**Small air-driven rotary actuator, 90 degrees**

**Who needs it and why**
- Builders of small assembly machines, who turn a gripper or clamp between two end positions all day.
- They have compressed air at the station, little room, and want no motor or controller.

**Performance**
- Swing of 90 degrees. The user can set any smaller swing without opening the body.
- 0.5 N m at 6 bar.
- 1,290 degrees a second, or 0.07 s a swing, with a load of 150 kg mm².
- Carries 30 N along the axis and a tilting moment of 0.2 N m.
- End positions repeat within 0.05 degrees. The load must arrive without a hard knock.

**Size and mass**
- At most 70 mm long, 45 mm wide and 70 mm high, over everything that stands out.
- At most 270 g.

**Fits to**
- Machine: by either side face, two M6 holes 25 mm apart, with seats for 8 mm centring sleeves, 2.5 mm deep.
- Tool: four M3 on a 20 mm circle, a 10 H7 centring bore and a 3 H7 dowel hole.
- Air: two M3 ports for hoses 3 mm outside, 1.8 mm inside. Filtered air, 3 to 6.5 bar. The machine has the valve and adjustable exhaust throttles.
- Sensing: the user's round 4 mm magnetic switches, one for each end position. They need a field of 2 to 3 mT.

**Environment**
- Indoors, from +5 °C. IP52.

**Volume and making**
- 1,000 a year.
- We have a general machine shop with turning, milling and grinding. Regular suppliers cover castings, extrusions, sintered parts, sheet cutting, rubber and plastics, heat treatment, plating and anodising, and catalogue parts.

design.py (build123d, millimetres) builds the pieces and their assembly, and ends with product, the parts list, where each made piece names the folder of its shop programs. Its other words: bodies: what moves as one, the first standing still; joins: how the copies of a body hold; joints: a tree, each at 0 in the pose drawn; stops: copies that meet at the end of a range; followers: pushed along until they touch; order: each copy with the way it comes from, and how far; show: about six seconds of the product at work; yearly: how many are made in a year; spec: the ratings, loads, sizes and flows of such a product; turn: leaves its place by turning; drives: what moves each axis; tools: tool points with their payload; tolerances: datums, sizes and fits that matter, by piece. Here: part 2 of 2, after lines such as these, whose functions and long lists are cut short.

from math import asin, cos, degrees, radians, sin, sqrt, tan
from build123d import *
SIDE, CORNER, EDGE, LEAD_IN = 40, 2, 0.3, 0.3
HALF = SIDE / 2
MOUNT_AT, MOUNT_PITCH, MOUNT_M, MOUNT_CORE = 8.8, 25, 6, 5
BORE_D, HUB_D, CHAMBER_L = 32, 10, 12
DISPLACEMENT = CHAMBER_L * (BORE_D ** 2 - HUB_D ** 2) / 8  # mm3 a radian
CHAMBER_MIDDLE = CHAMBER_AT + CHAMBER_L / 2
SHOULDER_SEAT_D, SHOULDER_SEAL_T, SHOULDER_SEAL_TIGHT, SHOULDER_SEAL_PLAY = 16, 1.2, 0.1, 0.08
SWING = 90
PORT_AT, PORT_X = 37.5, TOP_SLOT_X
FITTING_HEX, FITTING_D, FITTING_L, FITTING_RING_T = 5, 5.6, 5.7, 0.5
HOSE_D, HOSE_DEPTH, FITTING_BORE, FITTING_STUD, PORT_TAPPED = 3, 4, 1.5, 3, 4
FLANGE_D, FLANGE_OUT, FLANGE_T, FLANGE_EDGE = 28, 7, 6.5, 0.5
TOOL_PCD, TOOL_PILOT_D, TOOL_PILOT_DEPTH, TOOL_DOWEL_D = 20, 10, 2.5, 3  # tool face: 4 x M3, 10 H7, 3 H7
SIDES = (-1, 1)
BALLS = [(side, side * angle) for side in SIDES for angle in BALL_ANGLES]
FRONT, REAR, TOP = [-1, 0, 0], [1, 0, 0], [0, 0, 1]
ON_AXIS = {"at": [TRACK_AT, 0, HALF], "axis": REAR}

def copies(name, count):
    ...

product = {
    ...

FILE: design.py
    "tools": [{"on": "Flange-1", "at": [-FLANGE_OUT, 0, HALF], "payload_kg": 3}],
    # Seals, bore and track are greased.
    "order": [
        {"put": ["Vane housing-1"]},
        {"put": ["Dowel-1", "Dowel-2"], "from": FRONT, "travel": 10},
        {"put": copies("Track dowel", 2), "from": FRONT, "travel": 10},
        {"put": ["Dowel-3", "Dowel-4"], "from": REAR, "travel": 10},
        {"put": copies("Divider pin", 2), "from": REAR, "travel": 20},
        {"put": ["Shaft seal-1"], "from": REAR, "travel": 20},
        {"put": ["Shoulder seal-1"], "from": REAR, "travel": 20},
        {"group": "rotor", "steps": [{"put": ["Rotor-1"]}, {"put": ["Vane seal-1"], "from": [0, 0, -1], "travel": 15}]},
        {"put": ["@rotor"], "from": REAR, "travel": 50},
        # the frame seal is stretched over the divider and let into its groove, not pushed straight on
        {"group": "divider", "steps": [{"put": ["Divider-1"]}, {"put": ["Divider seal-1"], "from": [0, 1, 0], "travel": 10}]},
        {"put": ["@divider"], "from": REAR, "travel": 25},
        {"put": ["Housing seal-1"], "from": REAR, "travel": 12},
        {"group": "cover", "steps": [
            {"put": ["Rear cover-1"]},
            {"put": ["Shaft seal-2"], "from": FRONT, "travel": 8},
            {"put": ["Shoulder seal-2"], "from": FRONT, "travel": 8}]},
        {"put": ["@cover"], "from": REAR, "travel": 15},
        {"put": copies("Rear screw", 4), "from": REAR, "travel": 25},
        {"put": ["Rear bearing outer-1", "Rear bearing inner-1"], "from": REAR, "travel": 15},
        {"put": ["Shaft screw-1"], "from": REAR, "travel": 20},
        {"put": copies("Fitting ring", 2), "from": TOP, "travel": 5},
        {"put": copies("Air fitting", 2), "from": TOP, "travel": 10},
        # from here the drive stands on its cover, and the track is built up on its dowels in the open
        {"group": "magnets", "steps": [{"put": ["Magnet carrier-1"]}, {"put": copies("Magnet", 2), "from": REAR, "travel": 8}]},
        {"put": ["@magnets"], "from": FRONT, "travel": 25},
        {"put": ["Straight-groove insert-1"], "from": FRONT, "travel": 25},
        # the press bears on the shaft screw's head, not on the bearing, so the plug comes after the catch
        {"put": ["Catch-1"], "from": FRONT, "travel": 20},
        {"put": ["Bearing plug-1"], "from": REAR, "travel": 10},
        {"put": ["Ring-groove disc-1"], "from": FRONT, "travel": 20},
        {"put": ["Track screw-1"], "from": FRONT, "travel": 25},
        {"put": ["Stop housing-1"], "from": FRONT, "travel": 25},
        {"put": copies("Front screw", 4), "from": FRONT, "travel": 30},
        {"group": "flange", "steps": [
            {"put": ["Flange-1"]},
            {"put": ["Flange bearing outer-1", "Flange bearing inner-1"], "from": REAR, "travel": 15}]},
        {"put": ["@flange"], "from": FRONT, "travel": 20},
        {"put": ["Flange screw-1"], "from": FRONT, "travel": 20},
        # each ball drops through its stop bore and rolls round to the catch
        *[{"put": [f"Stop ball-{k + 1}"], "turn": {**ON_AXIS, "angle": side * 90 - angle}, "from": TOP, "travel": 25}
          for k, (side, angle) in enumerate(BALLS)],
        *[{"put": [f"Absorber-{k}", f"Absorber rod-{k}"], "from": TOP, "travel": 25} for k in (1, 2)],
        {"put": copies("Locknut", 2), "from": TOP, "travel": 25},
        {"put": ["Type label-1"], "from": TOP, "travel": 5},
    ],
    # Rim and bore of the shoulder seal are held about their sizes, since their difference is what closes it on the hub
    "tolerances": {"Shoulder seal": {"features": [
        {"at": [(SHOULDER_SEAT_D + SHOULDER_SEAL_TIGHT) / 2, 0, SHOULDER_SEAL_T / 2], "size": "js8"},
        {"at": [(HUB_D + SHOULDER_SEAL_PLAY) / 2, 0, SHOULDER_SEAL_T / 2], "size": "JS8"}]}},
    "show": [
        {"move": {"swivel": SWING / 2}, "seconds": 1},
        {"move": {"swivel": -SWING / 2}, "seconds": 1.4},
        {"move": {"swivel": SWING / 2}, "seconds": 1.4},
        {"move": {"swivel": -SWING / 2}, "seconds": 1.4},
        {"move": {"swivel": 0}, "seconds": 1},
    ],
    "spec": {
        "size": [62, 40, 59.5], "grams": 235, "ip": 52,
        "mates": [["Stop housing-1", "M6"], ["Stop housing-1", f"holes {MOUNT_PITCH}"], ["Flange-1", f"PCD {TOOL_PCD}"], ["Vane housing-1", "M3"]],
        "work": [{"drive": "swivel", "by": "fluid", "out": "swivel", "travel": SWING, "newtons": 500, "rated": round(0.6 * DISPLACEMENT)}],
        "flows": [{"of": "air", "bar": 6, "in": [PORT_AT, side * PORT_X, SIDE + FITTING_L - 1],
                   "out": [CHAMBER_MIDDLE, side * (BORE_D + HUB_D) / 4, HALF], "bore": FITTING_BORE} for side in SIDES],
        # axial force, tilt, the vane's whole torque at the highest pressure, and that pressure
        "loads": [{"on": "Flange-1", "newtons": 30, "way": REAR},
                  {"on": "Flange-1", "newtons": 20, "way": FRONT, "at": [-FLANGE_OUT, 0, HALF - TOOL_PCD / 2]},
                  {"joint": "swivel", "newton_metres": 0.9}, {"in": "Vane housing-1", "bar": 6.5}],
    },
}
